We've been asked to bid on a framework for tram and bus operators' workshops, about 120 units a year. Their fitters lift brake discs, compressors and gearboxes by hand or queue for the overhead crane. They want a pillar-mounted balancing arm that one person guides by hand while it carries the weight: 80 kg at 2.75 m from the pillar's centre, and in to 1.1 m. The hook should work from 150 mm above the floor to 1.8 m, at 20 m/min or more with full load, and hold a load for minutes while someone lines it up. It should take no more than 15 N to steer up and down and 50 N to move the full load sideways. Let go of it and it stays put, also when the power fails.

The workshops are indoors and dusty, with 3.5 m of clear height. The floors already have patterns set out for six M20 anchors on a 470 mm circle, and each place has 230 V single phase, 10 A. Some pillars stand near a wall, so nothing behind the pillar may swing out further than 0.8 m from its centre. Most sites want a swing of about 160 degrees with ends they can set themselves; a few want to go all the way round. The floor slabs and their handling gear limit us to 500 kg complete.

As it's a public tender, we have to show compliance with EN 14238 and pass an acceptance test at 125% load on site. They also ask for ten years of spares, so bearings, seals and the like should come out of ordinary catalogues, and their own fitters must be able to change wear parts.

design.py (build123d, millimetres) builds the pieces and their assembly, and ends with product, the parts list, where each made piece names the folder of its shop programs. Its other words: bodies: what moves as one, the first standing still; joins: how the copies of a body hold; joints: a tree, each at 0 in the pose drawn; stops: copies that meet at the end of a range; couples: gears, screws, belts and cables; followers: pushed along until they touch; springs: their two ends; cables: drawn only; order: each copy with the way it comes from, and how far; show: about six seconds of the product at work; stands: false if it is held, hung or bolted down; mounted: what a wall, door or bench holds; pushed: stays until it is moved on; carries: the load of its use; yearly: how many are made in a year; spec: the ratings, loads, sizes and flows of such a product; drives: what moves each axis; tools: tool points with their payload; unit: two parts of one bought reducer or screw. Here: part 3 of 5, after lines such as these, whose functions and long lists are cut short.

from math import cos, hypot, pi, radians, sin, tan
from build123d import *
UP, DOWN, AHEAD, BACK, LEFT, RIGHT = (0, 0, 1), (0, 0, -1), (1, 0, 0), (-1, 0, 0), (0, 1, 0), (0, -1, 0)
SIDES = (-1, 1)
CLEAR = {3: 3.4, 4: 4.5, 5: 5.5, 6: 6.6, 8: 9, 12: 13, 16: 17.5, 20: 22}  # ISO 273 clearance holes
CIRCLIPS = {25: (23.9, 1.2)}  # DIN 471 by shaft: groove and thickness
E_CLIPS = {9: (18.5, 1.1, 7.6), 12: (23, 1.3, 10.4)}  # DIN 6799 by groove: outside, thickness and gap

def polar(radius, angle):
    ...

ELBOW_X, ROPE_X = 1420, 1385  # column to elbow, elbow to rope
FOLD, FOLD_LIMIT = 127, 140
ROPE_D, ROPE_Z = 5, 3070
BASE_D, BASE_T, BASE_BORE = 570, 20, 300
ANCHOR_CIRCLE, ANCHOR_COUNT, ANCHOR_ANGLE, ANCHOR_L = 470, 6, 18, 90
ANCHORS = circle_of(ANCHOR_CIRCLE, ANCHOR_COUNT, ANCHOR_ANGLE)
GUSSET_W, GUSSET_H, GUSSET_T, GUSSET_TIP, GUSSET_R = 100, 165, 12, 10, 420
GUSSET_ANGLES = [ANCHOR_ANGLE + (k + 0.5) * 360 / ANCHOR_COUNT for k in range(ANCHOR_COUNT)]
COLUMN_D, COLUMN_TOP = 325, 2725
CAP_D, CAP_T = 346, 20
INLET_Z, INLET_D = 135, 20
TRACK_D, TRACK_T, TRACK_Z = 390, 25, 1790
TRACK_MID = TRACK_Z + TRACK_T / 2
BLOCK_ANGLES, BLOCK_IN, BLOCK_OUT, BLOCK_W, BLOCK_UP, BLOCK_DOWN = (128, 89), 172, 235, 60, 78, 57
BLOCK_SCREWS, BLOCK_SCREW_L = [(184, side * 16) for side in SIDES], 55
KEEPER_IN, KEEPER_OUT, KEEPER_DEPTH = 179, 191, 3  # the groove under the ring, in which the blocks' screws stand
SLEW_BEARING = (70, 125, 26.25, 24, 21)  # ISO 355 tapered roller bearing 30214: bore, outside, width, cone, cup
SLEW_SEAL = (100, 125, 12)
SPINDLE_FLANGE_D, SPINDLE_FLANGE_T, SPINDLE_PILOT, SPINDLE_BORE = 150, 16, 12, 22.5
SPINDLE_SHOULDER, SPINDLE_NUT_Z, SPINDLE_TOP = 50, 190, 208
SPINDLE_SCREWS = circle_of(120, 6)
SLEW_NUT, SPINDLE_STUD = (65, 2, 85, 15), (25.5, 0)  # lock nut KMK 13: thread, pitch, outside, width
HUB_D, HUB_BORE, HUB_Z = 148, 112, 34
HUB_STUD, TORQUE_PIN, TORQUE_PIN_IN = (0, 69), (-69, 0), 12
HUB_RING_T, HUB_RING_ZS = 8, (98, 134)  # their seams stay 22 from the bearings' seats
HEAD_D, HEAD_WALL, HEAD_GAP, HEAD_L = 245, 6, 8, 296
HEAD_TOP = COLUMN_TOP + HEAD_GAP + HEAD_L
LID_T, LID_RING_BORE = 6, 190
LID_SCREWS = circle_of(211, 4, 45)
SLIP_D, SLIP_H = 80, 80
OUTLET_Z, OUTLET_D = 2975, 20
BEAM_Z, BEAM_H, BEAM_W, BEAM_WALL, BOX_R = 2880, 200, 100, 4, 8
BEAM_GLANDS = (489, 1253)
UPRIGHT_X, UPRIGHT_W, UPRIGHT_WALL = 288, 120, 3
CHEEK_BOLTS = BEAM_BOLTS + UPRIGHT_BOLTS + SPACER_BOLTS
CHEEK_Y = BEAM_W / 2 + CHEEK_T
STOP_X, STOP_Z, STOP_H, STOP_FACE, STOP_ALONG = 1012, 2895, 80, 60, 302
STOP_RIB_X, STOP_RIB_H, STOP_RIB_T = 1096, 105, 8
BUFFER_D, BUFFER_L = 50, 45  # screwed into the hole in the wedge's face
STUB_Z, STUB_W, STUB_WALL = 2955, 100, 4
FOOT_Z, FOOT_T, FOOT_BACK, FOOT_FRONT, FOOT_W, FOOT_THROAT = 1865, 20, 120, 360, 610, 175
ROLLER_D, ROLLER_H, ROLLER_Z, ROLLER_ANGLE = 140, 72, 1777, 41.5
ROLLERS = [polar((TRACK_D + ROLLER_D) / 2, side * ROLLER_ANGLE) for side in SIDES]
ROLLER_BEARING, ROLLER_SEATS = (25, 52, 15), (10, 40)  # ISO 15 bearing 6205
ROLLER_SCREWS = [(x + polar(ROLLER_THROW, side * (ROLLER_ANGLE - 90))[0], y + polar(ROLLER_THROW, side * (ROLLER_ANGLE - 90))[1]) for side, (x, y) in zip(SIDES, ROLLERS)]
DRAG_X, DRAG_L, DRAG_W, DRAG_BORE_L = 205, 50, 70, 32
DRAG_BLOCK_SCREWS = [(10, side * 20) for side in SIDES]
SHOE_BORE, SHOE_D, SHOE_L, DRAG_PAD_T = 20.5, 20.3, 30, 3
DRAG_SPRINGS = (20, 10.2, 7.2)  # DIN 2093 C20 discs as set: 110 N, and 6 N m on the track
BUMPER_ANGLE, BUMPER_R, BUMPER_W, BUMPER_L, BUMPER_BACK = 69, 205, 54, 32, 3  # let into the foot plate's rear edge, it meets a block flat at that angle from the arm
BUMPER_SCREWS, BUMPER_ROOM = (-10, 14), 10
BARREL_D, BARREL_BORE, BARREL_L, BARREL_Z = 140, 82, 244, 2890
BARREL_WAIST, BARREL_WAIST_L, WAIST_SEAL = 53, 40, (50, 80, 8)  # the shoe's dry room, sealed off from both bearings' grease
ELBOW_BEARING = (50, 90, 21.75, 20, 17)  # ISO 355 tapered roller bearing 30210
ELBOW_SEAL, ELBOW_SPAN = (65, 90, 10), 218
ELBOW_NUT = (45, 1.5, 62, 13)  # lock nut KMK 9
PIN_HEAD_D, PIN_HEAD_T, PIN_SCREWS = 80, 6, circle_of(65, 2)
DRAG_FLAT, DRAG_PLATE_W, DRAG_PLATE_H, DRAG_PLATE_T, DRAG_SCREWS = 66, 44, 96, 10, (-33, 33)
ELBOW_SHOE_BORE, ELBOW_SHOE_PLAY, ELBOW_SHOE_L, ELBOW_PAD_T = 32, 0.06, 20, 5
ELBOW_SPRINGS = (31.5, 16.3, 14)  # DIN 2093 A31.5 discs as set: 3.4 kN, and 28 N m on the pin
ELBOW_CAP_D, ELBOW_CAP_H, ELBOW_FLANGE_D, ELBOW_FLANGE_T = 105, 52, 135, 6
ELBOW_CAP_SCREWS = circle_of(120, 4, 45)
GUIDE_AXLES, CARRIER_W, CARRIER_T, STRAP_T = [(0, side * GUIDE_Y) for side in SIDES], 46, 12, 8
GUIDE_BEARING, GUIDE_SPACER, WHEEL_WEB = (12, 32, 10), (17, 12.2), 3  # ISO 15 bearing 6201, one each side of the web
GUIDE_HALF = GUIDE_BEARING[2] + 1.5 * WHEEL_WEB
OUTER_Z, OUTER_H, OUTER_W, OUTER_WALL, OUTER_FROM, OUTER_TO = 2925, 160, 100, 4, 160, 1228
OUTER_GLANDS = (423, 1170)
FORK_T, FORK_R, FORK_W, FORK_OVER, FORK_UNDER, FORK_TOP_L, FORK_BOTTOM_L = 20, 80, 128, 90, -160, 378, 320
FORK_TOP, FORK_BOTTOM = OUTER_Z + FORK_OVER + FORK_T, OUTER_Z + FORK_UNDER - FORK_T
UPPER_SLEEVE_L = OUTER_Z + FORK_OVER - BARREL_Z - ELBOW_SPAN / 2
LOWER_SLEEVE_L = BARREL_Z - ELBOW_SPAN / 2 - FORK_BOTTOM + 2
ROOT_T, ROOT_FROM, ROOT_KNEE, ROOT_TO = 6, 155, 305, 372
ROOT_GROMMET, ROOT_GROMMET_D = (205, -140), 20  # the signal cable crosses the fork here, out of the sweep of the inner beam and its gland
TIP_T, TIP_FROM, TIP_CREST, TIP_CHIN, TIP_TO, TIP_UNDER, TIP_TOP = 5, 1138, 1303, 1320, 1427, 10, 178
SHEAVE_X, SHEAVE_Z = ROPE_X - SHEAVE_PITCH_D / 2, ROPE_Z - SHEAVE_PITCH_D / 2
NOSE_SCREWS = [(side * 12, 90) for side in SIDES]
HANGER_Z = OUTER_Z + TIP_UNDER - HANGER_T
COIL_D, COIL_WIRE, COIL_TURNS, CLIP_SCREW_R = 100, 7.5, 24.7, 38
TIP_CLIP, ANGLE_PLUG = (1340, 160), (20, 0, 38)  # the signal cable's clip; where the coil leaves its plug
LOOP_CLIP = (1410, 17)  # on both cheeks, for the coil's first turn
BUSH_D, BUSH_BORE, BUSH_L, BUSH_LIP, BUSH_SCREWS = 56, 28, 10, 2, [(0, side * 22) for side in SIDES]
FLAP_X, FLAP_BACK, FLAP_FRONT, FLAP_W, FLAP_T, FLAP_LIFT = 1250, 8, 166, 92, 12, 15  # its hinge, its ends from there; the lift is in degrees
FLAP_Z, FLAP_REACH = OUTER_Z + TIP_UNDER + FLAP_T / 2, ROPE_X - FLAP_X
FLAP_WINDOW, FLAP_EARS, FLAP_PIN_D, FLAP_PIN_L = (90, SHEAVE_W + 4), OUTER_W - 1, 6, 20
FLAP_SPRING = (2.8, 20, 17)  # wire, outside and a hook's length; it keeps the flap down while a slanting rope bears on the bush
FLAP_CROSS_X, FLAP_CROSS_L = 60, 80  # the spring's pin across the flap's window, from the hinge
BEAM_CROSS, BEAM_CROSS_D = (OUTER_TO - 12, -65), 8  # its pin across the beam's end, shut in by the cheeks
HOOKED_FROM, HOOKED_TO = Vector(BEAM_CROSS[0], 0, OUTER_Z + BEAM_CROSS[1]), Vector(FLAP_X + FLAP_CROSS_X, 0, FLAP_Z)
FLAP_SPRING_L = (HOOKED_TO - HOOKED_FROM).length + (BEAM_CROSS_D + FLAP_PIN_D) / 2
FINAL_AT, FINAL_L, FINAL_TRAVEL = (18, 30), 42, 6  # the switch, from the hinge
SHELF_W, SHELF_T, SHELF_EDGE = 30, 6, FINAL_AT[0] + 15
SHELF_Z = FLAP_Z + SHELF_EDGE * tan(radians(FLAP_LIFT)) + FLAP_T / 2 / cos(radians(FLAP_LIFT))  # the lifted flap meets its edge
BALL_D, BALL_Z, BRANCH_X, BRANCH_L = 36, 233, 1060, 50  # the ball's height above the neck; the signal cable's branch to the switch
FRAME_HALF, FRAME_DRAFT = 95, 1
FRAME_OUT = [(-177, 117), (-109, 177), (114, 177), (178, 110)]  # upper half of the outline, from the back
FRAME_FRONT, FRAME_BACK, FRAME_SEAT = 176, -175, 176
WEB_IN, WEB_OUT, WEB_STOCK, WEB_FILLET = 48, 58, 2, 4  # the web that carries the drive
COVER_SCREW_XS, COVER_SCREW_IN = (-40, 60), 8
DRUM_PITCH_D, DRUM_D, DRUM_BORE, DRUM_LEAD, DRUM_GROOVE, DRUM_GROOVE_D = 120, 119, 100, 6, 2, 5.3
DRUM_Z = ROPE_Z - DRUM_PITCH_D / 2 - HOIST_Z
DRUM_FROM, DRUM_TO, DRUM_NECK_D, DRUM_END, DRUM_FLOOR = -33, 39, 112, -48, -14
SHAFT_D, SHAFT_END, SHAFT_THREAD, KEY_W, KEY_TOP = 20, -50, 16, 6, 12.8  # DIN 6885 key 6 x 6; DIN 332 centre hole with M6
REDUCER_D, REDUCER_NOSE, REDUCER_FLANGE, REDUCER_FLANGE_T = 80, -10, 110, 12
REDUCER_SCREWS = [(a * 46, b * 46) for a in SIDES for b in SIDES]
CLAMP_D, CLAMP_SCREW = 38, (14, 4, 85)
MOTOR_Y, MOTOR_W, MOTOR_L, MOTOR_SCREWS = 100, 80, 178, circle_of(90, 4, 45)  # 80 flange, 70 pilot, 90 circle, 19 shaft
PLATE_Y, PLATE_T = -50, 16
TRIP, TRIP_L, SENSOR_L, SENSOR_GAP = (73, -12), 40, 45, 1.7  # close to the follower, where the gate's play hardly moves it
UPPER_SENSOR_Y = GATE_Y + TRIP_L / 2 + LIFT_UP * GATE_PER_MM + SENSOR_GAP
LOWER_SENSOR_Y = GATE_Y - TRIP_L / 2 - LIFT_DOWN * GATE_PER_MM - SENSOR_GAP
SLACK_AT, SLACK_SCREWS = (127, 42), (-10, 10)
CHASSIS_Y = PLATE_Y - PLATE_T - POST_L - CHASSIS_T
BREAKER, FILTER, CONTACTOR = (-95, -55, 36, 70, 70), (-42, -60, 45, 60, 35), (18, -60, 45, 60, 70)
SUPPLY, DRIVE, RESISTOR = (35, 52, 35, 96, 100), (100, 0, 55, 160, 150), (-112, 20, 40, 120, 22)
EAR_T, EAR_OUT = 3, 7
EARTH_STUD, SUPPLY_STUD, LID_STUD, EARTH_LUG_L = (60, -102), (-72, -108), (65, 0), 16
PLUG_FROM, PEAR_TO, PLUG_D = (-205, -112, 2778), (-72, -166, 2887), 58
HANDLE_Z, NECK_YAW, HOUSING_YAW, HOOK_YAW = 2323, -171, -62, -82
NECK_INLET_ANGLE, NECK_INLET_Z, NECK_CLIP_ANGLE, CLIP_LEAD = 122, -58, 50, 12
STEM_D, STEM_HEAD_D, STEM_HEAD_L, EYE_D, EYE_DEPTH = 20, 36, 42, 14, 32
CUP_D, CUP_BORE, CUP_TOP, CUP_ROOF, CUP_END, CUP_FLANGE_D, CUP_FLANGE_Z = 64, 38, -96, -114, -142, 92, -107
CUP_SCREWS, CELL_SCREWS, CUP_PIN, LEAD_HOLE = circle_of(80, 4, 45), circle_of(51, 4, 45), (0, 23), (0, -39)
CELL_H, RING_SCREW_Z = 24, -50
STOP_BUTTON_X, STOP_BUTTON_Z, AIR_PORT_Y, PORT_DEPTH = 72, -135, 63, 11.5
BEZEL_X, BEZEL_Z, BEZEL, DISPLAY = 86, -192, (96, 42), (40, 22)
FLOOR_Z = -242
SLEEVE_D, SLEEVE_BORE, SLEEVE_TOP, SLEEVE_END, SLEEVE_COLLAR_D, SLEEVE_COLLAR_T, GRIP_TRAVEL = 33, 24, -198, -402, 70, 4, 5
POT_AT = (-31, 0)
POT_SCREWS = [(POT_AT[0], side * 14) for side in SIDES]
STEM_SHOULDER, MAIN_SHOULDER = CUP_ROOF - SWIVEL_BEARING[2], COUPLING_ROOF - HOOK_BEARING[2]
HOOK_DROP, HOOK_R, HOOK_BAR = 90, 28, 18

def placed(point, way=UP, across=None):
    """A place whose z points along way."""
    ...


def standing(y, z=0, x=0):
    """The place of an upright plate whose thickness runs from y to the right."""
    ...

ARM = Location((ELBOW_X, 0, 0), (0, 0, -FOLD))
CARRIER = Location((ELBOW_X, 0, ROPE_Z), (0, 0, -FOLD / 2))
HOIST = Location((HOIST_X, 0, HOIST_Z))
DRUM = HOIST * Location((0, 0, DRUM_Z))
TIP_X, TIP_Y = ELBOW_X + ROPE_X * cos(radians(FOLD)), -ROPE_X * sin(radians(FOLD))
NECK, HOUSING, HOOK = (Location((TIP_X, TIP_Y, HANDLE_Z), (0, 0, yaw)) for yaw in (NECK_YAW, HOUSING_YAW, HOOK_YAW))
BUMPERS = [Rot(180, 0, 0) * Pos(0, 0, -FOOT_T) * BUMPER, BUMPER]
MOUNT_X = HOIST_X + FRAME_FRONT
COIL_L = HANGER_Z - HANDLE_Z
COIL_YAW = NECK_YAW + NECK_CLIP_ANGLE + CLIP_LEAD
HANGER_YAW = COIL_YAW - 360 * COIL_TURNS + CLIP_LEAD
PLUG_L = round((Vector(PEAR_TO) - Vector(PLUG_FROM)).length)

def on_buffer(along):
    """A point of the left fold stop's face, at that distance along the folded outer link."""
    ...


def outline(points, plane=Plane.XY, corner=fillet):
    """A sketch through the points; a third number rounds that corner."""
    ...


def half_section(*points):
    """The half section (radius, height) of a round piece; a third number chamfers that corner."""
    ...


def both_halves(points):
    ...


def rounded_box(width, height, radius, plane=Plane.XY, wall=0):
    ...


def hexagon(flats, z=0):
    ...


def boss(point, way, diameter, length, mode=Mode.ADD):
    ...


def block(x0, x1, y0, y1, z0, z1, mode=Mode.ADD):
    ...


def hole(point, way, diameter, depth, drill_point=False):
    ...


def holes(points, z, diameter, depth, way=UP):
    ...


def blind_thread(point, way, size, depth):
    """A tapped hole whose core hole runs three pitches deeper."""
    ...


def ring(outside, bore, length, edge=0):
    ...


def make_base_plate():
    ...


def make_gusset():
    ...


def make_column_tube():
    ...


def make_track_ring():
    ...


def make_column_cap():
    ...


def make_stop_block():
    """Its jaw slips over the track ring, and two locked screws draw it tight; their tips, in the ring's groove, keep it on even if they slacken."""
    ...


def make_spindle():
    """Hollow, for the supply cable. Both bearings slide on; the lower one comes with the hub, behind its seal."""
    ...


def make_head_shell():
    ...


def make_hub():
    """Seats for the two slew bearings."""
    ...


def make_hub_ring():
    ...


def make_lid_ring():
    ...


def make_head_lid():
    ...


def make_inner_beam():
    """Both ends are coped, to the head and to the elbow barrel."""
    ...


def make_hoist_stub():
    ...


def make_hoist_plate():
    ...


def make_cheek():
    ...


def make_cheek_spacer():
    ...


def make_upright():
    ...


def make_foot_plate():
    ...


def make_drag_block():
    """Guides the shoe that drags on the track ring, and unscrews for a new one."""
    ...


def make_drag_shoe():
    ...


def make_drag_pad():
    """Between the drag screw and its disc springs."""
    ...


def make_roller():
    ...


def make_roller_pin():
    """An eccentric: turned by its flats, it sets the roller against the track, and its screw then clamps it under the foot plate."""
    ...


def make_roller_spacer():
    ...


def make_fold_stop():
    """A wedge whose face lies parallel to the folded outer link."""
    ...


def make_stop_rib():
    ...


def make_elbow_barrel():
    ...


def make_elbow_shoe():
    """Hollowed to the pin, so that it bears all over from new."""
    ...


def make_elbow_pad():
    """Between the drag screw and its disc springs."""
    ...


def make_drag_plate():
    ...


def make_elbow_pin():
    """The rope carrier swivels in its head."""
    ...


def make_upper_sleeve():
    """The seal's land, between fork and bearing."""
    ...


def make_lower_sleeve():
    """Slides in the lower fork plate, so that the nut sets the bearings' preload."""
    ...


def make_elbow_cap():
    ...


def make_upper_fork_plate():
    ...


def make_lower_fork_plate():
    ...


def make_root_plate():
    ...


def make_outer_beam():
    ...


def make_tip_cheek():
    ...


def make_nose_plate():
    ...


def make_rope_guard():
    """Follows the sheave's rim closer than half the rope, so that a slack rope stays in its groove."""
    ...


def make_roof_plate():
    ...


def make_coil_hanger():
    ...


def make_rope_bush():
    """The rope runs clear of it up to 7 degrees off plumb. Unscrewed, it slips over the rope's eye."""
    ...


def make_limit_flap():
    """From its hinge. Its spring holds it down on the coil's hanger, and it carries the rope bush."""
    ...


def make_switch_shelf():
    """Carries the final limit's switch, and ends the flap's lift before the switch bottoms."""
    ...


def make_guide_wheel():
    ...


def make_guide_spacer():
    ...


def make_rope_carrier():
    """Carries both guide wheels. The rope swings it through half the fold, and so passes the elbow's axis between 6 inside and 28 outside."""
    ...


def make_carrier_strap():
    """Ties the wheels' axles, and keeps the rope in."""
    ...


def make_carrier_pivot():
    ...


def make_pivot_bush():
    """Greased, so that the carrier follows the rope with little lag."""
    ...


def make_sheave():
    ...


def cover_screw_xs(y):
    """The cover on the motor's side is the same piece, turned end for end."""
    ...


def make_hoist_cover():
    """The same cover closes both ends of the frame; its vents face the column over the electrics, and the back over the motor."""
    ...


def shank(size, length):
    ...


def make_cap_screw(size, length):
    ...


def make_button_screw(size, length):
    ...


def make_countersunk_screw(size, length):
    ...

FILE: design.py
def make_nut(size, height, flats=0):
    flats = flats or 1.5 * size
    with BuildPart() as part:
        extrude(hexagon(flats), height)
        revolve(half_section((size / 2, 0), (flats * 0.58, 0, flats * 0.08), (flats * 0.58, height, flats * 0.08), (size / 2, height)), Axis.Z, mode=Mode.INTERSECT)
    return part.part


def make_hex_bolt(length, size=12):
    flats, height = {10: (16, 6.4), 12: (18, 7.5)}[size]
    with BuildPart() as part:
        extrude(hexagon(flats), height)
        revolve(half_section((0, 0), (flats / 2 + 1.5, 0), (flats / 2 + 1.5, height, 1.5), (0, height)), Axis.Z, mode=Mode.INTERSECT)
        revolve(half_section(*shank(size, length), (0, 0)), Axis.Z)
    return part.part


def make_anchor():
    """A bonded M20 anchor."""
    with BuildPart() as part:
        revolve(half_section((0, -ANCHOR_L), (10, -ANCHOR_L), (10, -10, 1.5), (0, -10)), Axis.Z)
        extrude(hexagon(12), -10)
    return part.part


def make_dowel(size, length):
    with BuildPart() as part:
        revolve(half_section((0, 0), (size / 2, 0, size / 10), (size / 2, length, size / 10), (0, length)), Axis.Z)
    return part.part


def make_insert(size, length):
    with BuildPart() as part:
        revolve(half_section((size / 2, 0), (size / 2 + 0.5, 0), (size / 2 + 0.5, -length), (size / 2, -length)), Axis.Z)
    return part.part


def make_hex_post(size, flats, length, stud):
    with BuildPart() as part:
        extrude(hexagon(flats), length)
        boss((0, 0, 0), DOWN, size, stud)
        hole((0, 0, length), DOWN, size, 2.4 * size)
    return part.part


def make_e_clip(groove=12):
    outside, thickness, gap = E_CLIPS[groove]
    with BuildPart() as part:
        add(ring(outside, groove, thickness))
        block(0, outside, -gap / 2, gap / 2, 0, thickness, Mode.SUBTRACT)
    return part.part


def make_circlip(shaft):
    groove, thickness = CIRCLIPS[shaft]
    with BuildPart() as part:
        add(ring(groove + shaft / 5 + 1, groove, thickness))
        block(0, groove, -1, 1, 0, thickness, Mode.SUBTRACT)
    return part.part


def make_inner_ring(bore, outside, width):
    return ring(bore + 0.32 * (outside - bore), bore, width, 0.4)


def make_outer_ring(bore, outside, width):
    race = (bore + 0.32 * (outside - bore)) / 2 + 0.05
    with BuildPart() as part:
        revolve(half_section((race, 0.3), (outside / 2 - 2.5, 0.3), (outside / 2 - 2.5, 0), (outside / 2, 0, 0.3), (outside / 2, width, 0.3),
                             (outside / 2 - 2.5, width), (outside / 2 - 2.5, width - 0.3), (race, width - 0.3)), Axis.Z)
    return part.part


def raceway(bore, outside, width, cone, cup, z):
    return outside / 2 - 0.16 * (outside - bore) / 2 - (z - width + cup) * tan(radians(15))


def make_cone(*bearing):
    """Inner ring and rollers of a tapered roller bearing, its back face on z = 0."""
    bore, outside, width, cone, cup = bearing
    rib, start = bore / 2 + 0.36 * (outside - bore) / 2, width - cup
    with BuildPart() as part:
        revolve(half_section((bore / 2, 0, 1), (rib, 0), (rib, start - 1), (raceway(*bearing, start) - 0.04, start),
                             (raceway(*bearing, cone - 1) - 0.04, cone - 1), (rib - 3, cone), (bore / 2, cone, 1)), Axis.Z)
    return part.part


def make_cup(*bearing):
    bore, outside, width, cone, cup = bearing
    with BuildPart() as part:
        revolve(half_section((raceway(*bearing, width - cup), width - cup), (outside / 2, width - cup, 0.5), (outside / 2, width, 1), (raceway(*bearing, width), width)), Axis.Z)
    return part.part


def make_shaft_washer(bore, outside, width):
    """Lower washer and balls of a thrust ball bearing."""
    with BuildPart() as part:
        revolve(half_section((bore / 2, 0), (outside / 2 - 0.3, 0), (outside / 2 - 0.3, 0.3 * width), (outside / 2 - 1.5, 0.3 * width),
                             (outside / 2 - 1.5, 0.7 * width), (bore / 2 + 1.5, 0.7 * width), (bore / 2 + 1.5, 0.3 * width), (bore / 2, 0.3 * width)), Axis.Z)
    return part.part


def make_housing_washer(bore, outside, width):
    with BuildPart() as part:
        revolve(half_section((bore / 2 + 0.5, 0.7 * width), (outside / 2, 0.7 * width), (outside / 2, width, 0.3), (bore / 2 + 0.5, width)), Axis.Z)
    return part.part


def make_lip_seal(bore, outside, width):
    lip = bore / 2 - 0.3
    with BuildPart() as part:
        revolve(half_section((bore / 2 + 1, 0), (outside / 2, 0, 0.5), (outside / 2, width, 0.5), (outside / 2 - 3, width), (outside / 2 - 3, 3),
                             (lip + 3.5, 3), (lip + 3, width - 2), (lip + 1, width - 2), (lip, width - 3.5), (lip, width - 4.5)), Axis.Z)
    return part.part


def make_lock_nut(thread, pitch, outside, width):
    with BuildPart() as part:
        revolve(half_section((thread / 2, 0), (outside / 2, 0, 2), (outside / 2, width, 0.5), (thread / 2, width)), Axis.Z)
        with PolarLocations(outside / 2, 4):
            Box(6, 7, 3 * width, mode=Mode.SUBTRACT)
    return part.part


def make_gland(thread, cable=0):
    """Without a cable's bore it is a panel socket with its plug."""
    flats = 1.25 * thread
    with BuildPart() as part:
        extrude(hexagon(flats), 0.22 * thread)
        revolve(outline([(0, -9), (thread / 2, -9), (thread / 2, 0.3 * thread), (0.62 * thread, 0.3 * thread),
                         (0.62 * thread, 1.35 * thread, 0.25 * thread), (0, 1.35 * thread)], Plane.XZ), Axis.Z)
        extrude(hexagon(flats + 0.4, 0.36 * thread), 0.5 * thread)
        if cable:
            hole((0, 0, -9), UP, cable + 0.4, 2 * thread)
    return part.part


def make_earth_lug():
    with BuildPart() as part:
        boss((0, 0, 0), UP, 8, 0.8)
        block(0, 8, -2, 2, 0, 0.8)
        boss((7, 0, 2.2), AHEAD, 4.4, EARTH_LUG_L - 7)
        hole((0, 0, 0), UP, 4.3, 1)
    return part.part


def make_cord_grip(cable):
    """Snaps into a 20 mm hole from outside, and its jaws close on the cable."""
    bore = cable / 2
    with BuildPart() as part:
        revolve(half_section((bore, -3), (13, -3, 1), (13, 0), (9.95, 0), (9.95, 6.6), (10.5, 6.6), (9.5, 12), (8.7, 12), (8.7, 0), (bore + 1.2, 0), (bore + 1.2, 8), (bore, 8)), Axis.Z)
        with Locations((0, 0, 7)):
            for angle in (45, 135):
                Box(30, 1.5, 14, rotation=(0, 0, angle), mode=Mode.SUBTRACT)
    return part.part


def make_buffer():
    with BuildPart() as part:
        revolve(outline([(0, -15), (5, -15), (5, 0), (BUFFER_D / 2, 0), (BUFFER_D / 2, BUFFER_L, 8), (0, BUFFER_L)], Plane.XZ), Axis.Z)
    return part.part


def make_bumper():
    """A block of polyurethane on a steel back, which its two screws clamp."""
    with BuildPart() as part:
        extrude(outline(both_halves([(0, BUMPER_W / 2), (BUMPER_L, BUMPER_W / 2, 4)]), Plane((0, 0, 0), UP, LEFT)), FOOT_T / 2, both=True)
        holes([(x, 0) for x in BUMPER_SCREWS], 0, CLEAR[6], BUMPER_BACK)
        holes([(x, 0) for x in BUMPER_SCREWS], BUMPER_BACK, 11, BUMPER_L)
    return part.part


def make_spring(wire, outside, fitted, free):
    return ring(outside, outside - 2 * wire, fitted)


def make_slip_ring_core():
    with BuildPart() as part:
        revolve(half_section((8, -15), (12, -15, 1), (12, 0), (20, 0), (20, 8), (18, 8), (18, SLIP_H - 6), (0, SLIP_H - 6), (0, 10), (8, 10)), Axis.Z)
    return part.part


def make_slip_ring_case():
    """It stands on its core alone; a pin in the hub turns it by its fork, which is loose every other way."""
    pin = TORQUE_PIN[0]
    with BuildPart() as part:
        revolve(half_section((18.05, 8.1), (SLIP_D / 2, 8.1), (SLIP_D / 2, SLIP_H, 2), (0, SLIP_H), (0, SLIP_H - 5.9), (18.05, SLIP_H - 5.9)), Axis.Z)
        block(pin - 9, -SLIP_D / 2 + 5, -10, 10, 8.1, 11)
        block(pin - 9, pin + 8, -3.5, 3.5, 8.1, 11, Mode.SUBTRACT)
    return part.part


def make_mains_plug():
    radius, half = PLUG_D / 2, PLUG_L / 2
    with BuildPart() as part:
        revolve(half_section((0, 0), (radius - 12, 0), (radius - 12, 5), (radius, 7, 2), (radius, 22), (radius - 2, 24), (radius - 2, half - 22), (0, half - 22)), Axis.Z)
    return part.part


def make_plug_ring():
    with BuildPart() as part:
        revolve(half_section((0, PLUG_L / 2 - 22), (PLUG_D / 2 - 1, PLUG_L / 2 - 22, 1), (PLUG_D / 2 - 1, PLUG_L / 2 + 20, 1), (0, PLUG_L / 2 + 20)), Axis.Z)
    return part.part


def make_mains_socket():
    radius, start = PLUG_D / 2, PLUG_L / 2 + 20
    with BuildPart() as part:
        revolve(half_section((0, start), (radius - 2, start), (radius - 2, PLUG_L - 24), (radius, PLUG_L - 22), (radius, PLUG_L - 7, 2),
                             (radius - 12, PLUG_L - 5), (radius - 12, PLUG_L), (0, PLUG_L)), Axis.Z)
    return part.part


def make_reducer_case():
    """Along the drum's axis, from the frame's middle."""
    with BuildPart() as part:
        revolve(half_section((0, REDUCER_NOSE), (REDUCER_D / 2 - 0.02, REDUCER_NOSE, 3), (REDUCER_D / 2 - 0.02, WEB_OUT), (0, WEB_OUT)), Axis.Z)
        extrude(rounded_box(REDUCER_FLANGE, REDUCER_FLANGE, 9, Plane.XY.offset(WEB_OUT)), REDUCER_FLANGE_T)
        extrude(rounded_box(MOTOR_W, MOTOR_W, 9, Plane.XY.offset(WEB_OUT)), MOTOR_Y - WEB_OUT)
        revolve(half_section((0, REDUCER_NOSE), (12.55, REDUCER_NOSE), (12.55, 14), (30, 14), (30, 40), (8.05, 40), (8.05, 60), (22, 60),
                             (22, MOTOR_Y - 4), (35, MOTOR_Y - 4), (35, MOTOR_Y), (0, MOTOR_Y)), Axis.Z, mode=Mode.SUBTRACT)
        holes(REDUCER_SCREWS, WEB_OUT, CLEAR[8], REDUCER_FLANGE_T)
        holes(MOTOR_SCREWS, MOTOR_Y, 5, 14, DOWN)
        hole(CLAMP_SCREW, LEFT, 9, MOTOR_W / 2)
    return part.part


def make_reducer_output():
    """Planet carrier and keyed shaft."""
    with BuildPart() as part:
        revolve(half_section((0, SHAFT_END), (SHAFT_D / 2 - 0.005, SHAFT_END, 1), (SHAFT_D / 2 - 0.005, DRUM_FLOOR), (12.5, DRUM_FLOOR), (12.5, 14.1), (29, 14.1), (29, 31), (0, 31)), Axis.Z)
        block(0, KEY_TOP - 0.3, -KEY_W / 2, KEY_W / 2, SHAFT_END + 4, DRUM_FLOOR - 3)
        blind_thread((0, 0, SHAFT_END), UP, 6, SHAFT_THREAD)
    return part.part


def make_reducer_input():
    """Sun gear and clamping hub."""
    with BuildPart() as part:
        revolve(half_section((0, 31.5), (11, 31.5), (11, 39.9), (8, 39.9), (8, 60.1), (CLAMP_D / 2, 60.1), (CLAMP_D / 2, MOTOR_Y - 8),
                             (9.5, MOTOR_Y - 8, 0.5), (9.5, 64), (0, 64)), Axis.Z)
        block(0, CLAMP_D, -0.75, 0.75, 64, MOTOR_Y, Mode.SUBTRACT)
        hole(CLAMP_SCREW, LEFT, 7.5, CLAMP_D / 2)
        hole(CLAMP_SCREW, RIGHT, CLEAR[4], CLAMP_SCREW[1])
        hole(CLAMP_SCREW, RIGHT, 4, CLAMP_D / 2)
    return part.part


def make_motor_stator():
    """Housing, windings and both bearings, from the flange."""
    with BuildPart() as part:
        extrude(rounded_box(MOTOR_W, MOTOR_W, 9), 8)
        extrude(outline(both_halves([(-40, 15), (-15, 40), (15, 40), (40, 15)])), MOTOR_L - 28)
        boss((0, 0, 0), DOWN, 69.98, 3)
        block(-14, 14, MOTOR_W / 2, MOTOR_W / 2 + 16, 100, 140)
        revolve(half_section((0, -3), (10.05, -3), (10.05, 16), (22.5, 16), (22.5, 92), (34, 92), (34, 134), (7.55, 134), (7.55, MOTOR_L), (0, MOTOR_L)), Axis.Z, mode=Mode.SUBTRACT)
        holes(MOTOR_SCREWS, 0, CLEAR[5], 8)
    return part.part


def make_motor_rotor():
    with BuildPart() as part:
        revolve(half_section((0, -35), (9.5, -35, 0.5), (9.5, -4), (10, -4), (10, 16.1), (22, 16.1), (22, 88), (7.5, 88), (7.5, 96), (29, 96), (29, 101),
                             (7.5, 101), (7.5, MOTOR_L - 26), (4, MOTOR_L - 26), (4, MOTOR_L - 10), (0, MOTOR_L - 10)), Axis.Z)
    return part.part


def make_motor_brake():
    """Coil and spring plate behind the rotor's friction disc."""
    with BuildPart() as part:
        revolve(half_section((12, 101.2), (34, 101.2), (34, 134), (12, 134)), Axis.Z)
    return part.part


def make_motor_encoder():
    with BuildPart() as part:
        revolve(half_section((9, MOTOR_L - 28), (36, MOTOR_L - 28), (36, MOTOR_L, 4), (0, MOTOR_L), (0, MOTOR_L - 8), (9, MOTOR_L - 8)), Axis.Z)
    return part.part


def make_unit(unit, fins=0):
    """An electrical unit with two ears and a terminal strip or, if it runs warm, fins instead."""
    _, _, width, height, depth = unit
    with BuildPart() as part:
        extrude(rounded_box(width, height, 2), depth)
        block(-width / 4, width / 4, -height / 2 - 2 * EAR_OUT + 1, height / 2 + 2 * EAR_OUT - 1, 0, EAR_T)
        holes([(0, side * (height / 2 + EAR_OUT)) for side in SIDES], 0, CLEAR[4], EAR_T)
        for k in range(fins):
            z = 8 + k * (depth - 12) / fins
            block(width / 2 - 10, width / 2, -height / 2, height / 2, z, z + 0.55 * (depth - 12) / fins, Mode.SUBTRACT)
        if not fins:
            block(-width / 2, width / 2, -6, 6, depth - 4, depth, Mode.SUBTRACT)
    return part.part


def make_barrel_sensor(size, length):
    with BuildPart() as part:
        revolve(half_section((0, 0), (size / 2, 0, 0.6), (size / 2, length, 0.6), (0, length)), Axis.Z)
    return part.part


def make_final_switch():
    """From the tip of its plunger, which stands 2 further out than it travels."""
    with BuildPart() as part:
        with Locations((0, 0, FINAL_TRAVEL + 2)):
            add(make_barrel_sensor(12, FINAL_L))
        hole((0, 0, 0), UP, 6.05, 20 + FINAL_TRAVEL)
    return part.part


def make_final_plunger():
    with BuildPart() as part:
        revolve(outline([(0, 0), (3, 0, 2.5), (3, 20), (0, 20)], Plane.XZ), Axis.Z)
    return part.part


def make_flap_spring():
    """As fitted, from the inside of one hook to that of the other."""
    wire, outside, hook = FLAP_SPRING
    bend = outside / 2 - wire * 0.75
    with BuildPart() as part:
        with BuildLine(Plane.YZ) as path:
            crown = CenterArc((0, bend - wire / 2), bend, 180, 180)
            Line(crown @ 1, (bend, hook + wire))
        with BuildSketch(Plane(path.line @ 0, z_dir=path.line % 0)):
            Circle(wire / 2)
        sweep(path=path.line)
        mirror(about=Plane.XY.offset(FLAP_SPRING_L / 2))
        with Locations((0, 0, hook)):
            add(ring(outside, outside - 2 * wire, FLAP_SPRING_L - 2 * hook))
    return part.part


def make_rope_ball():
    with BuildPart() as part:
        Sphere(BALL_D / 2)
        hole((0, 0, -BALL_D / 2), UP, ROPE_D, BALL_D)
    return part.part


def make_cable_branch():
    with BuildPart() as part:
        add(ring(SIGNAL_D + 11, SIGNAL_D, BRANCH_L, 1))
        boss((0, SIGNAL_D / 2 + 5, BRANCH_L / 2), UP, 8, BRANCH_L / 2)
    return part.part


def make_slack_switch():
    with BuildPart() as part:
        extrude(rounded_box(24, 36, 3), 20)
        hole((0, 0, 4), UP, 5.05, 16)
        holes([(0, y) for y in SLACK_SCREWS], 0, CLEAR[4], 20)
        holes([(0, y) for y in SLACK_SCREWS], 14, 8, 6)
    return part.part

def make_slack_lever():
    """The switch's spring holds its roller against the taut rope, and lifts it when the rope goes slack."""
    roller = (22, DRUM_Z + DRUM_PITCH_D / 2 - SLACK_AT[1] - ROPE_D / 2 - 5.1)
    with BuildPart() as part:
        with BuildSketch(Plane.XY.offset(20.05)):
            SlotCenterPoint((roller[0] / 2, roller[1] / 2), roller, 5)
        extrude(amount=4)
        boss((0, 0, 4.05), UP, 5, 18)
        boss((*roller, 24), UP, 10, 48)
    return part.part


def make_coil():
    """The retractile signal cable; its own weight closes the lower turns, and its top end runs out flat."""
    ease = 0.6 / COIL_TURNS

    def point(t):
        share = (t - max(t - 1 + ease, 0) ** 2 / (2 * ease)) / (1 - ease / 2)
        rise = 0.37 * share + 0.63 * abs(share) ** 2.1
        return Vector(*polar(COIL_D / 2, -360 * COIL_TURNS * t), COIL_WIRE / 2 + (COIL_L - COIL_WIRE) * rise)

    def way(t):
        return (point(t + 1e-6) - point(t - 1e-6)).normalized()

    turns, steps = round(COIL_TURNS), 12
    path = Wire([Edge.make_spline([point((k + i / steps) / turns) for i in range(steps + 1)], [way(k / turns), way((k + 1) / turns)]) for k in range(turns)])
    with BuildPart() as part:
        with BuildSketch(Plane(point(0), z_dir=way(0))):
            Circle(COIL_WIRE / 2)
        sweep(path=path, is_frenet=True, clean=False)
    return part.part


def make_cable_clip(cable):
    """A saddle with one screw, 12 from the cable."""
    reach, half = COIL_D / 2 - CLIP_SCREW_R, cable / 2 + 0.3
    with BuildPart() as part:
        extrude(outline([(-5, 0), (reach - half, 0), (reach - half, cable + 0.6, 1), (reach + half, cable + 0.6, 1), (reach + half, 1), (reach + half + 1, 1),
                         (reach + half + 1, cable + 1.6, 2), (reach - half - 1, cable + 1.6, 2), (reach - half - 1, 1), (-5, 1)], Plane.XZ), 4, both=True)
        hole((0, 0, 0), UP, CLEAR[4], 1)
    return part.part


def make_coil_connector():
    """It hangs on the signal cable, beside its clip."""
    with BuildPart() as part:
        revolve(half_section((0, 0), (8, 0, 2), (8, 12), (10, 12), (10, 29), (8, 29), (8, 46, 2), (0, 46)), Axis.Z)
        boss(ANGLE_PLUG, BACK, 13, ANGLE_PLUG[0])
    return part.part


def make_rope_eye():
    with BuildPart() as part:
        revolve(half_section((0, -13), (EYE_D / 2 - 0.2, -13, 1), (EYE_D / 2 - 0.2, 20), (5, 24), (5, 62, 1), (ROPE_D / 2, 62), (ROPE_D / 2, 28), (0, 28)), Axis.Z)
        hole((-EYE_D / 2, 0, 0), AHEAD, 8.2, EYE_D)
    return part.part


def make_handle_ring_core():
    with BuildPart() as part:
        revolve(half_section((STEM_D / 2, -STEM_HEAD_L), (22, -STEM_HEAD_L), (22, -64), (15, -64), (15, CUP_TOP + 0.4), (STEM_D / 2, CUP_TOP + 0.4)), Axis.Z)
        hole((0, 0, RING_SCREW_Z), AHEAD, 4, 22)
    return part.part


def make_handle_ring_case():
    with BuildPart() as part:
        revolve(half_section((15.05, -64.1), (30, -64.1, 1), (30, CUP_TOP), (15.05, CUP_TOP)), Axis.Z)
        hole((*CUP_PIN, CUP_TOP), UP, 4, 9)
    return part.part


def make_load_cell():
    with BuildPart() as part:
        revolve(half_section((8, 0), (14, 0), (14, 7), (20, 7), (20, 2), (CUP_D / 2, 2, 1), (CUP_D / 2, CELL_H, 1), (20, CELL_H), (20, 17), (14, 17), (14, CELL_H - 2), (8, CELL_H - 2)), Axis.Z)
        holes(CELL_SCREWS, 0, CLEAR[5], CELL_H)
    return part.part


def make_pot_case():
    with BuildPart() as part:
        block(-6, 6, -18, 18, 0, 2)
        block(-6, 6, -7, 7, 0, 26)
        hole((0, 0, 2), UP, 4.1, 24)
        holes([(0, y - POT_AT[1]) for _, y in POT_SCREWS], 0, CLEAR[3], 2)
    return part.part


def make_pot_plunger():
    with BuildPart() as part:
        revolve(half_section((0, 9), (2, 9), (2, SLEEVE_TOP - SLEEVE_COLLAR_T - FLOOR_Z, 0.8), (0, SLEEVE_TOP - SLEEVE_COLLAR_T - FLOOR_Z)), Axis.Z)
    return part.part


def make_panel_button(thread, depth, head, height):
    with BuildPart() as part:
        revolve(outline([(0, -depth), (thread / 2, -depth), (thread / 2, 0), (thread / 2 + 2, 0), (thread / 2 + 2, 0.3 * height), (head / 2, 0.3 * height),
                         (head / 2, height, 0.35 * height), (0, height)], Plane.XZ), Axis.Z)
    return part.part


def make_port_plug():
    with BuildPart() as part:
        boss((0, 0, 0), DOWN, 12, PORT_DEPTH)
        extrude(hexagon(16), 6)
        extrude(hexagon(6, 6), -4, mode=Mode.SUBTRACT)
    return part.part


def make_display():
    with BuildPart() as part:
        extrude(rounded_box(*DISPLAY, 2), 3)
        extrude(rounded_box(DISPLAY[0] - 7, DISPLAY[1] - 7, 2), -7)
    return part.part


def hook_leg(side):
    """Where a leg of the hook leaves its bowl."""
    y, z = polar(HOOK_R, 24)
    return Vector(0, side * y, z - HOOK_DROP)


def make_hook():
    """A forged self-locking eye hook, from the middle of its eye."""
    with BuildPart() as part:
        with BuildLine() as path:
            bowl = ThreePointArc(hook_leg(1), (0, 0, -HOOK_DROP - HOOK_R), hook_leg(-1))
            Line(hook_leg(1) - (bowl % 0) * 54, hook_leg(1))
        with BuildSketch(Plane(hook_leg(1), z_dir=bowl % 0)):
            Circle(HOOK_BAR / 2)
        sweep(path=path.line)
        extrude(outline(both_halves([(-52, 12, 4), (-36, 14, 8), (-22, 9)]), Plane((0, 0, 0), UP, AHEAD)), 9.5, both=True)
        extrude(outline(both_halves([(-26, 9), (0, 11)]), Plane((0, 0, 0), UP, AHEAD)), 7.5, both=True)
        boss((-7.5, 0, 0), AHEAD, 26, 15)
        hole((-7.5, 0, 0), AHEAD, 12.5, 15)
        boss(hook_leg(-1) - (bowl % 1) * 3, bowl % 1, HOOK_BAR - 5, 42)
    return part.part


# Places that several copies share

def spot(x=0, y=0, z=0, yaw=0):
    return Location((x, y, z), (0, 0, yaw))


def turned_to(yaw):
    return spot(yaw=yaw)


AXLE = DRUM * placed((0, 0, 0), LEFT, AHEAD)
MOTOR = AXLE * spot(z=MOTOR_Y)
PANEL = HOIST * standing(CHASSIS_Y)
REAR = HOIST * placed((FRAME_BACK, 0, 0), BACK, LEFT)
SLACK = HOIST * standing(WEB_IN, SLACK_AT[1], SLACK_AT[0])
BLOCKS = [spot(z=TRACK_MID, yaw=angle) for angle in BLOCK_ANGLES]
SLEW_SEATS = [spot(z=COLUMN_TOP + SPINDLE_SHOULDER), placed((0, 0, COLUMN_TOP + SPINDLE_NUT_Z), DOWN)]
ELBOW_SEATS = [placed((ELBOW_X, 0, BARREL_Z + side * ELBOW_SPAN / 2), (0, 0, -side)) for side in SIDES]
ROLLER_PLACES = [spot(x, y, ROLLER_Z + z, side * (ROLLER_ANGLE - 90)) for side, (x, y) in zip(SIDES, ROLLERS) for z in ROLLER_SEATS]
GUIDES = [CARRIER * spot(x, y) for x, y in GUIDE_AXLES]
GUIDE_SEATS = [place * placed((0, 0, side * WHEEL_WEB / 2), (0, 0, side)) for place in GUIDES for side in SIDES]
SHEAVE = ARM * placed((SHEAVE_X, 0, SHEAVE_Z), LEFT)
SHEAVE_SEATS = [SHEAVE * placed((0, 0, side * WHEEL_WEB / 2), (0, 0, side)) for side in SIDES]
SHOE, ELBOW_SHOE = placed((TRACK_D / 2, 0, TRACK_MID), AHEAD), placed((ELBOW_X + ELBOW_BEARING[0] / 2, 0, BARREL_Z), AHEAD, UP)
DRAG_PLATE = placed((ELBOW_X + DRAG_FLAT, 0, BARREL_Z), AHEAD, UP)
SHOE_TIP, ELBOW_SHOE_TIP = SHOE_L + DRAG_SPRINGS[2] + DRAG_PAD_T, ELBOW_SHOE_L + ELBOW_SPRINGS[2] + ELBOW_PAD_T
NOSE = ARM * placed((TIP_TO - TIP_T, 0, OUTER_Z), AHEAD, LEFT)
STOPS = [spot(STOP_X, BEAM_W / 2, STOP_Z), placed((STOP_X, -BEAM_W / 2, STOP_Z + STOP_H), DOWN, AHEAD)]
BUFFER_AT, BUFFER_WAY = on_buffer(STOP_ALONG), polar(1, FOLD_LIMIT - 90)
COVER_SEATS = [HOIST * placed((x, y * (FRAME_HALF - COVER_SCREW_IN), side * FRAME_OUT[1][1]), (0, 0, side))
               for y in SIDES for side in SIDES for x in cover_screw_xs(y)]
COIL = spot(TIP_X, TIP_Y, HANDLE_Z, COIL_YAW)
HANGER = spot(TIP_X, TIP_Y, HANGER_Z, HANGER_YAW)
COIL_CLIPS = [NECK * turned_to(NECK_CLIP_ANGLE) * spot(CLIP_SCREW_R), HANGER * placed((CLIP_SCREW_R, 0, 0), DOWN, AHEAD)]
LOOP_CLIPS = [ARM * placed((LOOP_CLIP[0], side * (OUTER_W / 2 + TIP_T), OUTER_Z + LOOP_CLIP[1]), (0, side, 0), DOWN) for side in SIDES]
CABLE_CLIP = ARM * placed((TIP_CLIP[0], OUTER_W / 2 + TIP_T, OUTER_Z + TIP_CLIP[1]), LEFT, UP)
FLAP = ARM * spot(FLAP_X, 0, FLAP_Z)
BUSH, FINAL = FLAP * spot(FLAP_REACH, 0, -FLAP_T / 2 - BUSH_L), FLAP * spot(*FINAL_AT, FLAP_T / 2)
HOOKED = ARM * placed(HOOKED_FROM, HOOKED_TO - HOOKED_FROM, RIGHT) * spot(z=-BEAM_CROSS_D / 2)
BRANCH = ARM * placed((BRANCH_X - BRANCH_L, 0, OUTER_Z), AHEAD, LEFT)
PORTS = [HOUSING * placed((0, side * (AIR_PORT_Y - 5), STOP_BUTTON_Z), (0, side, 0)) for side in SIDES]
INLET = NECK * turned_to(NECK_INLET_ANGLE)
CONNECTOR = ARM * placed((1418, 104, 3036), (0.3, 1, -0.6), (0, -0.6, -1))
EARTHS = [PANEL * spot(*EARTH_STUD, yaw=180), placed((*LID_STUD, HEAD_TOP), DOWN, LEFT), spot(*SPINDLE_STUD, COLUMN_TOP + SPINDLE_TOP, 90),
          spot(*HUB_STUD, COLUMN_TOP + SPINDLE_NUT_Z), PANEL * spot(*SUPPLY_STUD)]
EARTH_LUG_ZS = (1.2, 1.2, 0, 1.2, 1.2)  # on paint and aluminium the toothed washer lies under the lug, on bare steel over it
NUT_SEATS = [NECK * spot(z=STEM_SHOULDER), HOUSING * spot(z=MAIN_SHOULDER)]
LIMITS = [(TRIP, UPPER_SENSOR_Y, WEB_OUT, LEFT), (TRIP, LOWER_SENSOR_Y, PLATE_Y - PLATE_T, RIGHT)]
UNITS = (BREAKER, FILTER, CONTACTOR, SUPPLY, DRIVE)
SIGNAL_D, CORD_D, MAINS_D, LEADS_D = 13, 9, 12, 7

if __name__ == "__main__":
    gusset, cheek, spacer, anchor = make_gusset(), make_cheek(), make_cheek_spacer(), make_anchor()
    washer, cheek_bolt, nut, thin_nut = ring(24, 13, 2.5), make_hex_bolt(140), make_nut(12, 10.8), make_nut(12, 6)
    cover, gland = make_hoist_cover(), make_gland(25, SIGNAL_D)
    assembly = Compound(children=[
        spot() * make_base_plate(),  # Base plate-1
        spot(z=BASE_T) * make_column_tube(),  # Column tube-1
        *[turned_to(a) * standing(GUSSET_T / 2, BASE_T, COLUMN_D / 2) * gusset for a in GUSSET_ANGLES],  # Gusset
        spot(z=TRACK_Z) * make_track_ring(),  # Track ring-1
        spot(z=COLUMN_TOP - CAP_T) * make_column_cap(),  # Column cap-1
        *[spot(x, y, ANCHOR_L) * anchor for x, y in ANCHORS],  # Anchor
        *[spot(x, y, BASE_T) * ring(37, 21, 3) for x, y in ANCHORS],  # Anchor washer
        *[spot(x, y, BASE_T + 3) * make_nut(20, 18) for x, y in ANCHORS],  # Anchor nut
        placed((0, -COLUMN_D / 2, INLET_Z), LEFT) * make_cord_grip(MAINS_D),  # Inlet grip-1
        *[place * make_stop_block() for place in BLOCKS],  # Stop block
        *[place * placed((x, y, KEEPER_DEPTH - TRACK_T / 2 - BLOCK_SCREW_L), DOWN) * make_hex_bolt(BLOCK_SCREW_L, 10) for place in BLOCKS for x, y in BLOCK_SCREWS],  # Block screw
        *[place * placed((x, y, -BLOCK_DOWN), DOWN) * make_nut(10, 5, 16) for place in BLOCKS for x, y in BLOCK_SCREWS],  # Block nut
        spot(z=COLUMN_TOP) * make_spindle(),  # Spindle-1
        *[spot(x, y, COLUMN_TOP + SPINDLE_FLANGE_T) * make_cap_screw(12, 35) for x, y in SPINDLE_SCREWS],  # Spindle screw
        *[place * make_cone(*SLEW_BEARING) for place in SLEW_SEATS],  # Slew cone
        *[place * make_cup(*SLEW_BEARING) for place in SLEW_SEATS],  # Slew cup
        spot(z=COLUMN_TOP + HUB_Z + 1) * make_lip_seal(*SLEW_SEAL),  # Slew seal-1
        spot(z=COLUMN_TOP + SPINDLE_NUT_Z) * make_lock_nut(*SLEW_NUT),  # Slew nut-1
        spot(z=COLUMN_TOP + SPINDLE_TOP) * make_slip_ring_core(),  # Slip ring core-1
        spot(z=COLUMN_TOP + SPINDLE_TOP) * make_slip_ring_case(),  # Slip ring case-1

        spot(z=COLUMN_TOP + HEAD_GAP) * make_head_shell(),  # Head shell-1
        spot(z=COLUMN_TOP + HUB_Z) * make_hub(),  # Hub-1
        spot(*TORQUE_PIN, COLUMN_TOP + SPINDLE_NUT_Z - TORQUE_PIN_IN) * make_dowel(6, 50),  # Torque pin-1
        *[spot(z=COLUMN_TOP + z) * make_hub_ring() for z in HUB_RING_ZS],  # Hub ring
        spot(z=HEAD_TOP - HUB_RING_T) * make_lid_ring(),  # Lid ring-1
        spot(z=HEAD_TOP) * make_head_lid(),  # Head lid-1
        *[spot(x, y, HEAD_TOP + LID_T) * make_button_screw(6, 16) for x, y in LID_SCREWS],  # Lid screw
        placed((0, -HEAD_D / 2, OUTLET_Z), LEFT) * make_cord_grip(LEADS_D),  # Outlet grip-1
        spot(z=BEAM_Z) * make_inner_beam(),  # Inner beam-1
        spot(z=STUB_Z, yaw=180) * make_hoist_stub(),  # Hoist stub-1
        placed((MOUNT_X, 0, STUB_Z), AHEAD, LEFT) * make_hoist_plate(),  # Hoist plate-1
        *[standing(y, BEAM_Z) * cheek for y in (-BEAM_W / 2, CHEEK_Y)],  # Cheek
        *[standing(BEAM_W / 2, BEAM_Z + z, x) * spacer for x, z in CHEEK_BOLTS],  # Cheek spacer
        *[standing(y, BEAM_Z + z, x) * washer for y in (-CHEEK_Y, CHEEK_Y + 2.5) for x, z in CHEEK_BOLTS],  # Cheek washer
        *[standing(-CHEEK_Y - 2.5, BEAM_Z + z, x) * cheek_bolt for x, z in CHEEK_BOLTS],  # Cheek bolt
        *[placed((x, CHEEK_Y + 2.5, BEAM_Z + z), LEFT) * nut for x, z in CHEEK_BOLTS],  # Cheek nut
        spot(UPRIGHT_X, 0, FOOT_Z + FOOT_T) * make_upright(),  # Upright-1
        spot(z=FOOT_Z) * make_foot_plate(),  # Foot plate-1
        *[spot(z=FOOT_Z) * seat * make_bumper() for seat in BUMPERS],  # Bumper
        *[spot(z=FOOT_Z) * seat * spot(x, 0, BUMPER_BACK) * make_cap_screw(6, 16) for seat in BUMPERS for x in BUMPER_SCREWS],  # Bumper screw
        spot(DRAG_X, 0, TRACK_MID) * make_drag_block(),  # Drag block-1
        *[spot(DRAG_X + x, y, FOOT_Z + FOOT_T) * make_cap_screw(8, 30) for x, y in DRAG_BLOCK_SCREWS],  # Drag block screw
        *[spot(x, y, ROLLER_Z) * make_roller() for x, y in ROLLERS],  # Roller
        *[place * make_inner_ring(*ROLLER_BEARING) for place in ROLLER_PLACES],  # Roller inner ring
        *[place * make_outer_ring(*ROLLER_BEARING) for place in ROLLER_PLACES],  # Roller outer ring
        *[place * make_roller_pin() for place in ROLLER_PLACES[::2]],  # Roller pin
        *[place * spot(z=ROLLER_BEARING[2]) * make_roller_spacer() for place in ROLLER_PLACES[::2]],  # Roller spacer
        *[place * spot(z=-CIRCLIPS[25][1]) * make_circlip(25) for place in ROLLER_PLACES[::2]],  # Roller clip
        *[spot(x, y, FOOT_Z + FOOT_T) * make_countersunk_screw(16, 40) for x, y in ROLLER_SCREWS],  # Roller screw
        SHOE * make_drag_shoe(),  # Drag shoe-1
        ELBOW_SHOE * make_elbow_shoe(),  # Elbow shoe-1
        SHOE * spot(z=SHOE_L) * ring(*DRAG_SPRINGS),  # Slew drag spring-1
        ELBOW_SHOE * spot(z=ELBOW_SHOE_L) * ring(*ELBOW_SPRINGS),  # Elbow drag spring-1
        SHOE * spot(z=SHOE_TIP - DRAG_PAD_T) * make_drag_pad(),  # Drag pad-1
        ELBOW_SHOE * spot(z=ELBOW_SHOE_TIP - ELBOW_PAD_T) * make_elbow_pad(),  # Elbow pad-1
        SHOE * spot(z=SHOE_TIP + 30) * make_hex_bolt(30),  # Slew drag screw-1
        ELBOW_SHOE * spot(z=ELBOW_SHOE_TIP + 25) * make_hex_bolt(25),  # Elbow drag screw-1
        *[place * thin_nut for place in (placed((DRAG_X + DRAG_L, 0, TRACK_MID), AHEAD), DRAG_PLATE * spot(z=DRAG_PLATE_T))],  # Drag nut
        *[place * make_fold_stop() for place in STOPS],  # Fold stop
        *[placed((STOP_RIB_X - side * STOP_RIB_T / 2, side * BEAM_W / 2, STOP_Z), (side, 0, 0), (0, side, 0)) * make_stop_rib() for side in (1, -1)],  # Stop rib
        *[placed((BUFFER_AT[0], side * BUFFER_AT[1], STOP_Z + STOP_H / 2), (BUFFER_WAY[0], side * BUFFER_WAY[1], 0)) * make_buffer() for side in (1, -1)],  # Buffer
        *[placed((x, 0, BEAM_Z - BEAM_H / 2), DOWN) * gland for x in BEAM_GLANDS],  # Gland

        spot(ELBOW_X, 0, BARREL_Z) * make_elbow_barrel(),  # Elbow barrel-1
        DRAG_PLATE * make_drag_plate(),  # Drag plate-1
        *[DRAG_PLATE * spot(x, 0, DRAG_PLATE_T) * make_cap_screw(8, 20) for x in DRAG_SCREWS],  # Drag plate screw
        *[place * make_cone(*ELBOW_BEARING) for place in ELBOW_SEATS],  # Elbow cone
        *[place * make_cup(*ELBOW_BEARING) for place in ELBOW_SEATS],  # Elbow cup
        *[place * spot(z=-ELBOW_SEAL[2] - 2) * make_lip_seal(*ELBOW_SEAL) for place in ELBOW_SEATS],  # Elbow seal
        *[placed((ELBOW_X, 0, BARREL_Z + side * BARREL_WAIST_L / 2), (0, 0, side)) * make_lip_seal(*WAIST_SEAL) for side in SIDES],  # Waist seal
        ELBOW_SEATS[1] * spot(z=-UPPER_SLEEVE_L) * make_upper_sleeve(),  # Upper sleeve-1
        ELBOW_SEATS[0] * spot(z=-LOWER_SLEEVE_L) * make_lower_sleeve(),  # Lower sleeve-1
        ELBOW_SEATS[0] * placed((0, 0, -LOWER_SLEEVE_L), DOWN) * make_lock_nut(*ELBOW_NUT),  # Elbow nut-1
        ARM * spot(z=FORK_TOP) * make_elbow_pin(),  # Elbow pin-1
        *[ARM * spot(x, y, FORK_TOP + PIN_HEAD_T) * make_countersunk_screw(5, 16) for x, y in PIN_SCREWS],  # Pin screw
        ARM * placed((0, 0, FORK_BOTTOM), DOWN, AHEAD) * make_elbow_cap(),  # Elbow cap-1
        *[ARM * placed((x, y, FORK_BOTTOM - ELBOW_FLANGE_T), DOWN) * make_cap_screw(6, 16) for x, y in ELBOW_CAP_SCREWS],  # Cap screw
        ARM * spot(z=FORK_TOP - FORK_T) * make_upper_fork_plate(),  # Upper fork plate-1
        ARM * placed((0, 0, FORK_BOTTOM + FORK_T), DOWN, AHEAD) * make_lower_fork_plate(),  # Lower fork plate-1
        *[ARM * standing(y, OUTER_Z) * make_root_plate() for y in (-OUTER_W / 2, OUTER_W / 2 + ROOT_T)],  # Root plate
        *[ARM * placed((ROOT_GROMMET[0], side * (OUTER_W / 2 + ROOT_T), OUTER_Z + ROOT_GROMMET[1]), (0, -side, 0)) * make_cord_grip(SIGNAL_D) for side in SIDES],  # Root grommet
        ARM * spot(z=OUTER_Z) * make_outer_beam(),  # Outer beam-1
        *[ARM * placed((x, 0, OUTER_Z - OUTER_H / 2), DOWN) * gland for x in OUTER_GLANDS],  # Gland
        *[ARM * standing(y, OUTER_Z) * make_tip_cheek() for y in (-OUTER_W / 2, OUTER_W / 2 + TIP_T)],  # Tip cheek
        NOSE * make_nose_plate(),  # Nose plate-1
        ARM * standing(0, SHEAVE_Z, SHEAVE_X) * make_rope_guard(),  # Rope guard-1
        *[NOSE * spot(x, y, TIP_T) * make_countersunk_screw(4, 20) for x, y in NOSE_SCREWS],  # Guard screw
        ARM * spot(z=OUTER_Z + TIP_TOP - TIP_T) * make_roof_plate(),  # Roof plate-1
        HANGER * make_coil_hanger(),  # Coil hanger-1
        FLAP * make_limit_flap(),  # Limit flap-1
        *[FLAP * placed((0, side * (OUTER_W / 2 + TIP_T), 0), (0, -side, 0)) * make_dowel(FLAP_PIN_D, FLAP_PIN_L) for side in SIDES],  # Flap pin
        FLAP * placed((FLAP_CROSS_X, -FLAP_CROSS_L / 2, 0), LEFT) * make_dowel(FLAP_PIN_D, FLAP_CROSS_L),  # Flap cross pin-1
        ARM * placed(HOOKED_FROM, LEFT) * spot(z=-OUTER_W / 2) * make_dowel(BEAM_CROSS_D, OUTER_W),  # Beam cross pin-1
        HOOKED * make_flap_spring(),  # Flap spring-1
        BUSH * make_rope_bush(),  # Rope bush-1
        *[BUSH * placed((x, y, 0), DOWN) * make_button_screw(4, 20) for x, y in BUSH_SCREWS],  # Bush screw
        ARM * spot(FLAP_X, 0, SHELF_Z) * make_switch_shelf(),  # Switch shelf-1
        FINAL * make_final_switch(),  # Final switch-1
        FINAL * make_final_plunger(),  # Final plunger-1
        ARM * spot(FLAP_X + FINAL_AT[0], FINAL_AT[1], SHELF_Z + SHELF_T) * thin_nut,  # Switch nut-1
        BRANCH * make_cable_branch(),  # Cable branch-1
        *[place * make_guide_wheel() for place in GUIDES],  # Guide wheel
        *[place * make_inner_ring(*GUIDE_BEARING) for place in GUIDE_SEATS],  # Guide inner ring
        *[place * make_outer_ring(*GUIDE_BEARING) for place in GUIDE_SEATS],  # Guide outer ring
        *[place * spot(z=z) * make_guide_spacer() for place in GUIDES for z in (-GUIDE_HALF, -WHEEL_WEB / 2, GUIDE_HALF - WHEEL_WEB)],  # Guide spacer
        *[place * spot(z=GUIDE_HALF + STRAP_T) * make_hex_bolt(50) for place in GUIDES],  # Guide screw
        CARRIER * spot(z=GUIDE_HALF) * make_carrier_strap(),  # Carrier strap-1
        CARRIER * spot(z=-GUIDE_HALF - CARRIER_T) * make_rope_carrier(),  # Rope carrier-1
        CARRIER * spot(z=-GUIDE_HALF - CARRIER_T) * make_carrier_pivot(),  # Carrier pivot-1
        ARM * spot(z=FORK_TOP + PIN_HEAD_T) * make_pivot_bush(),  # Pivot bush-1
        SHEAVE * make_sheave(),  # Sheave-1
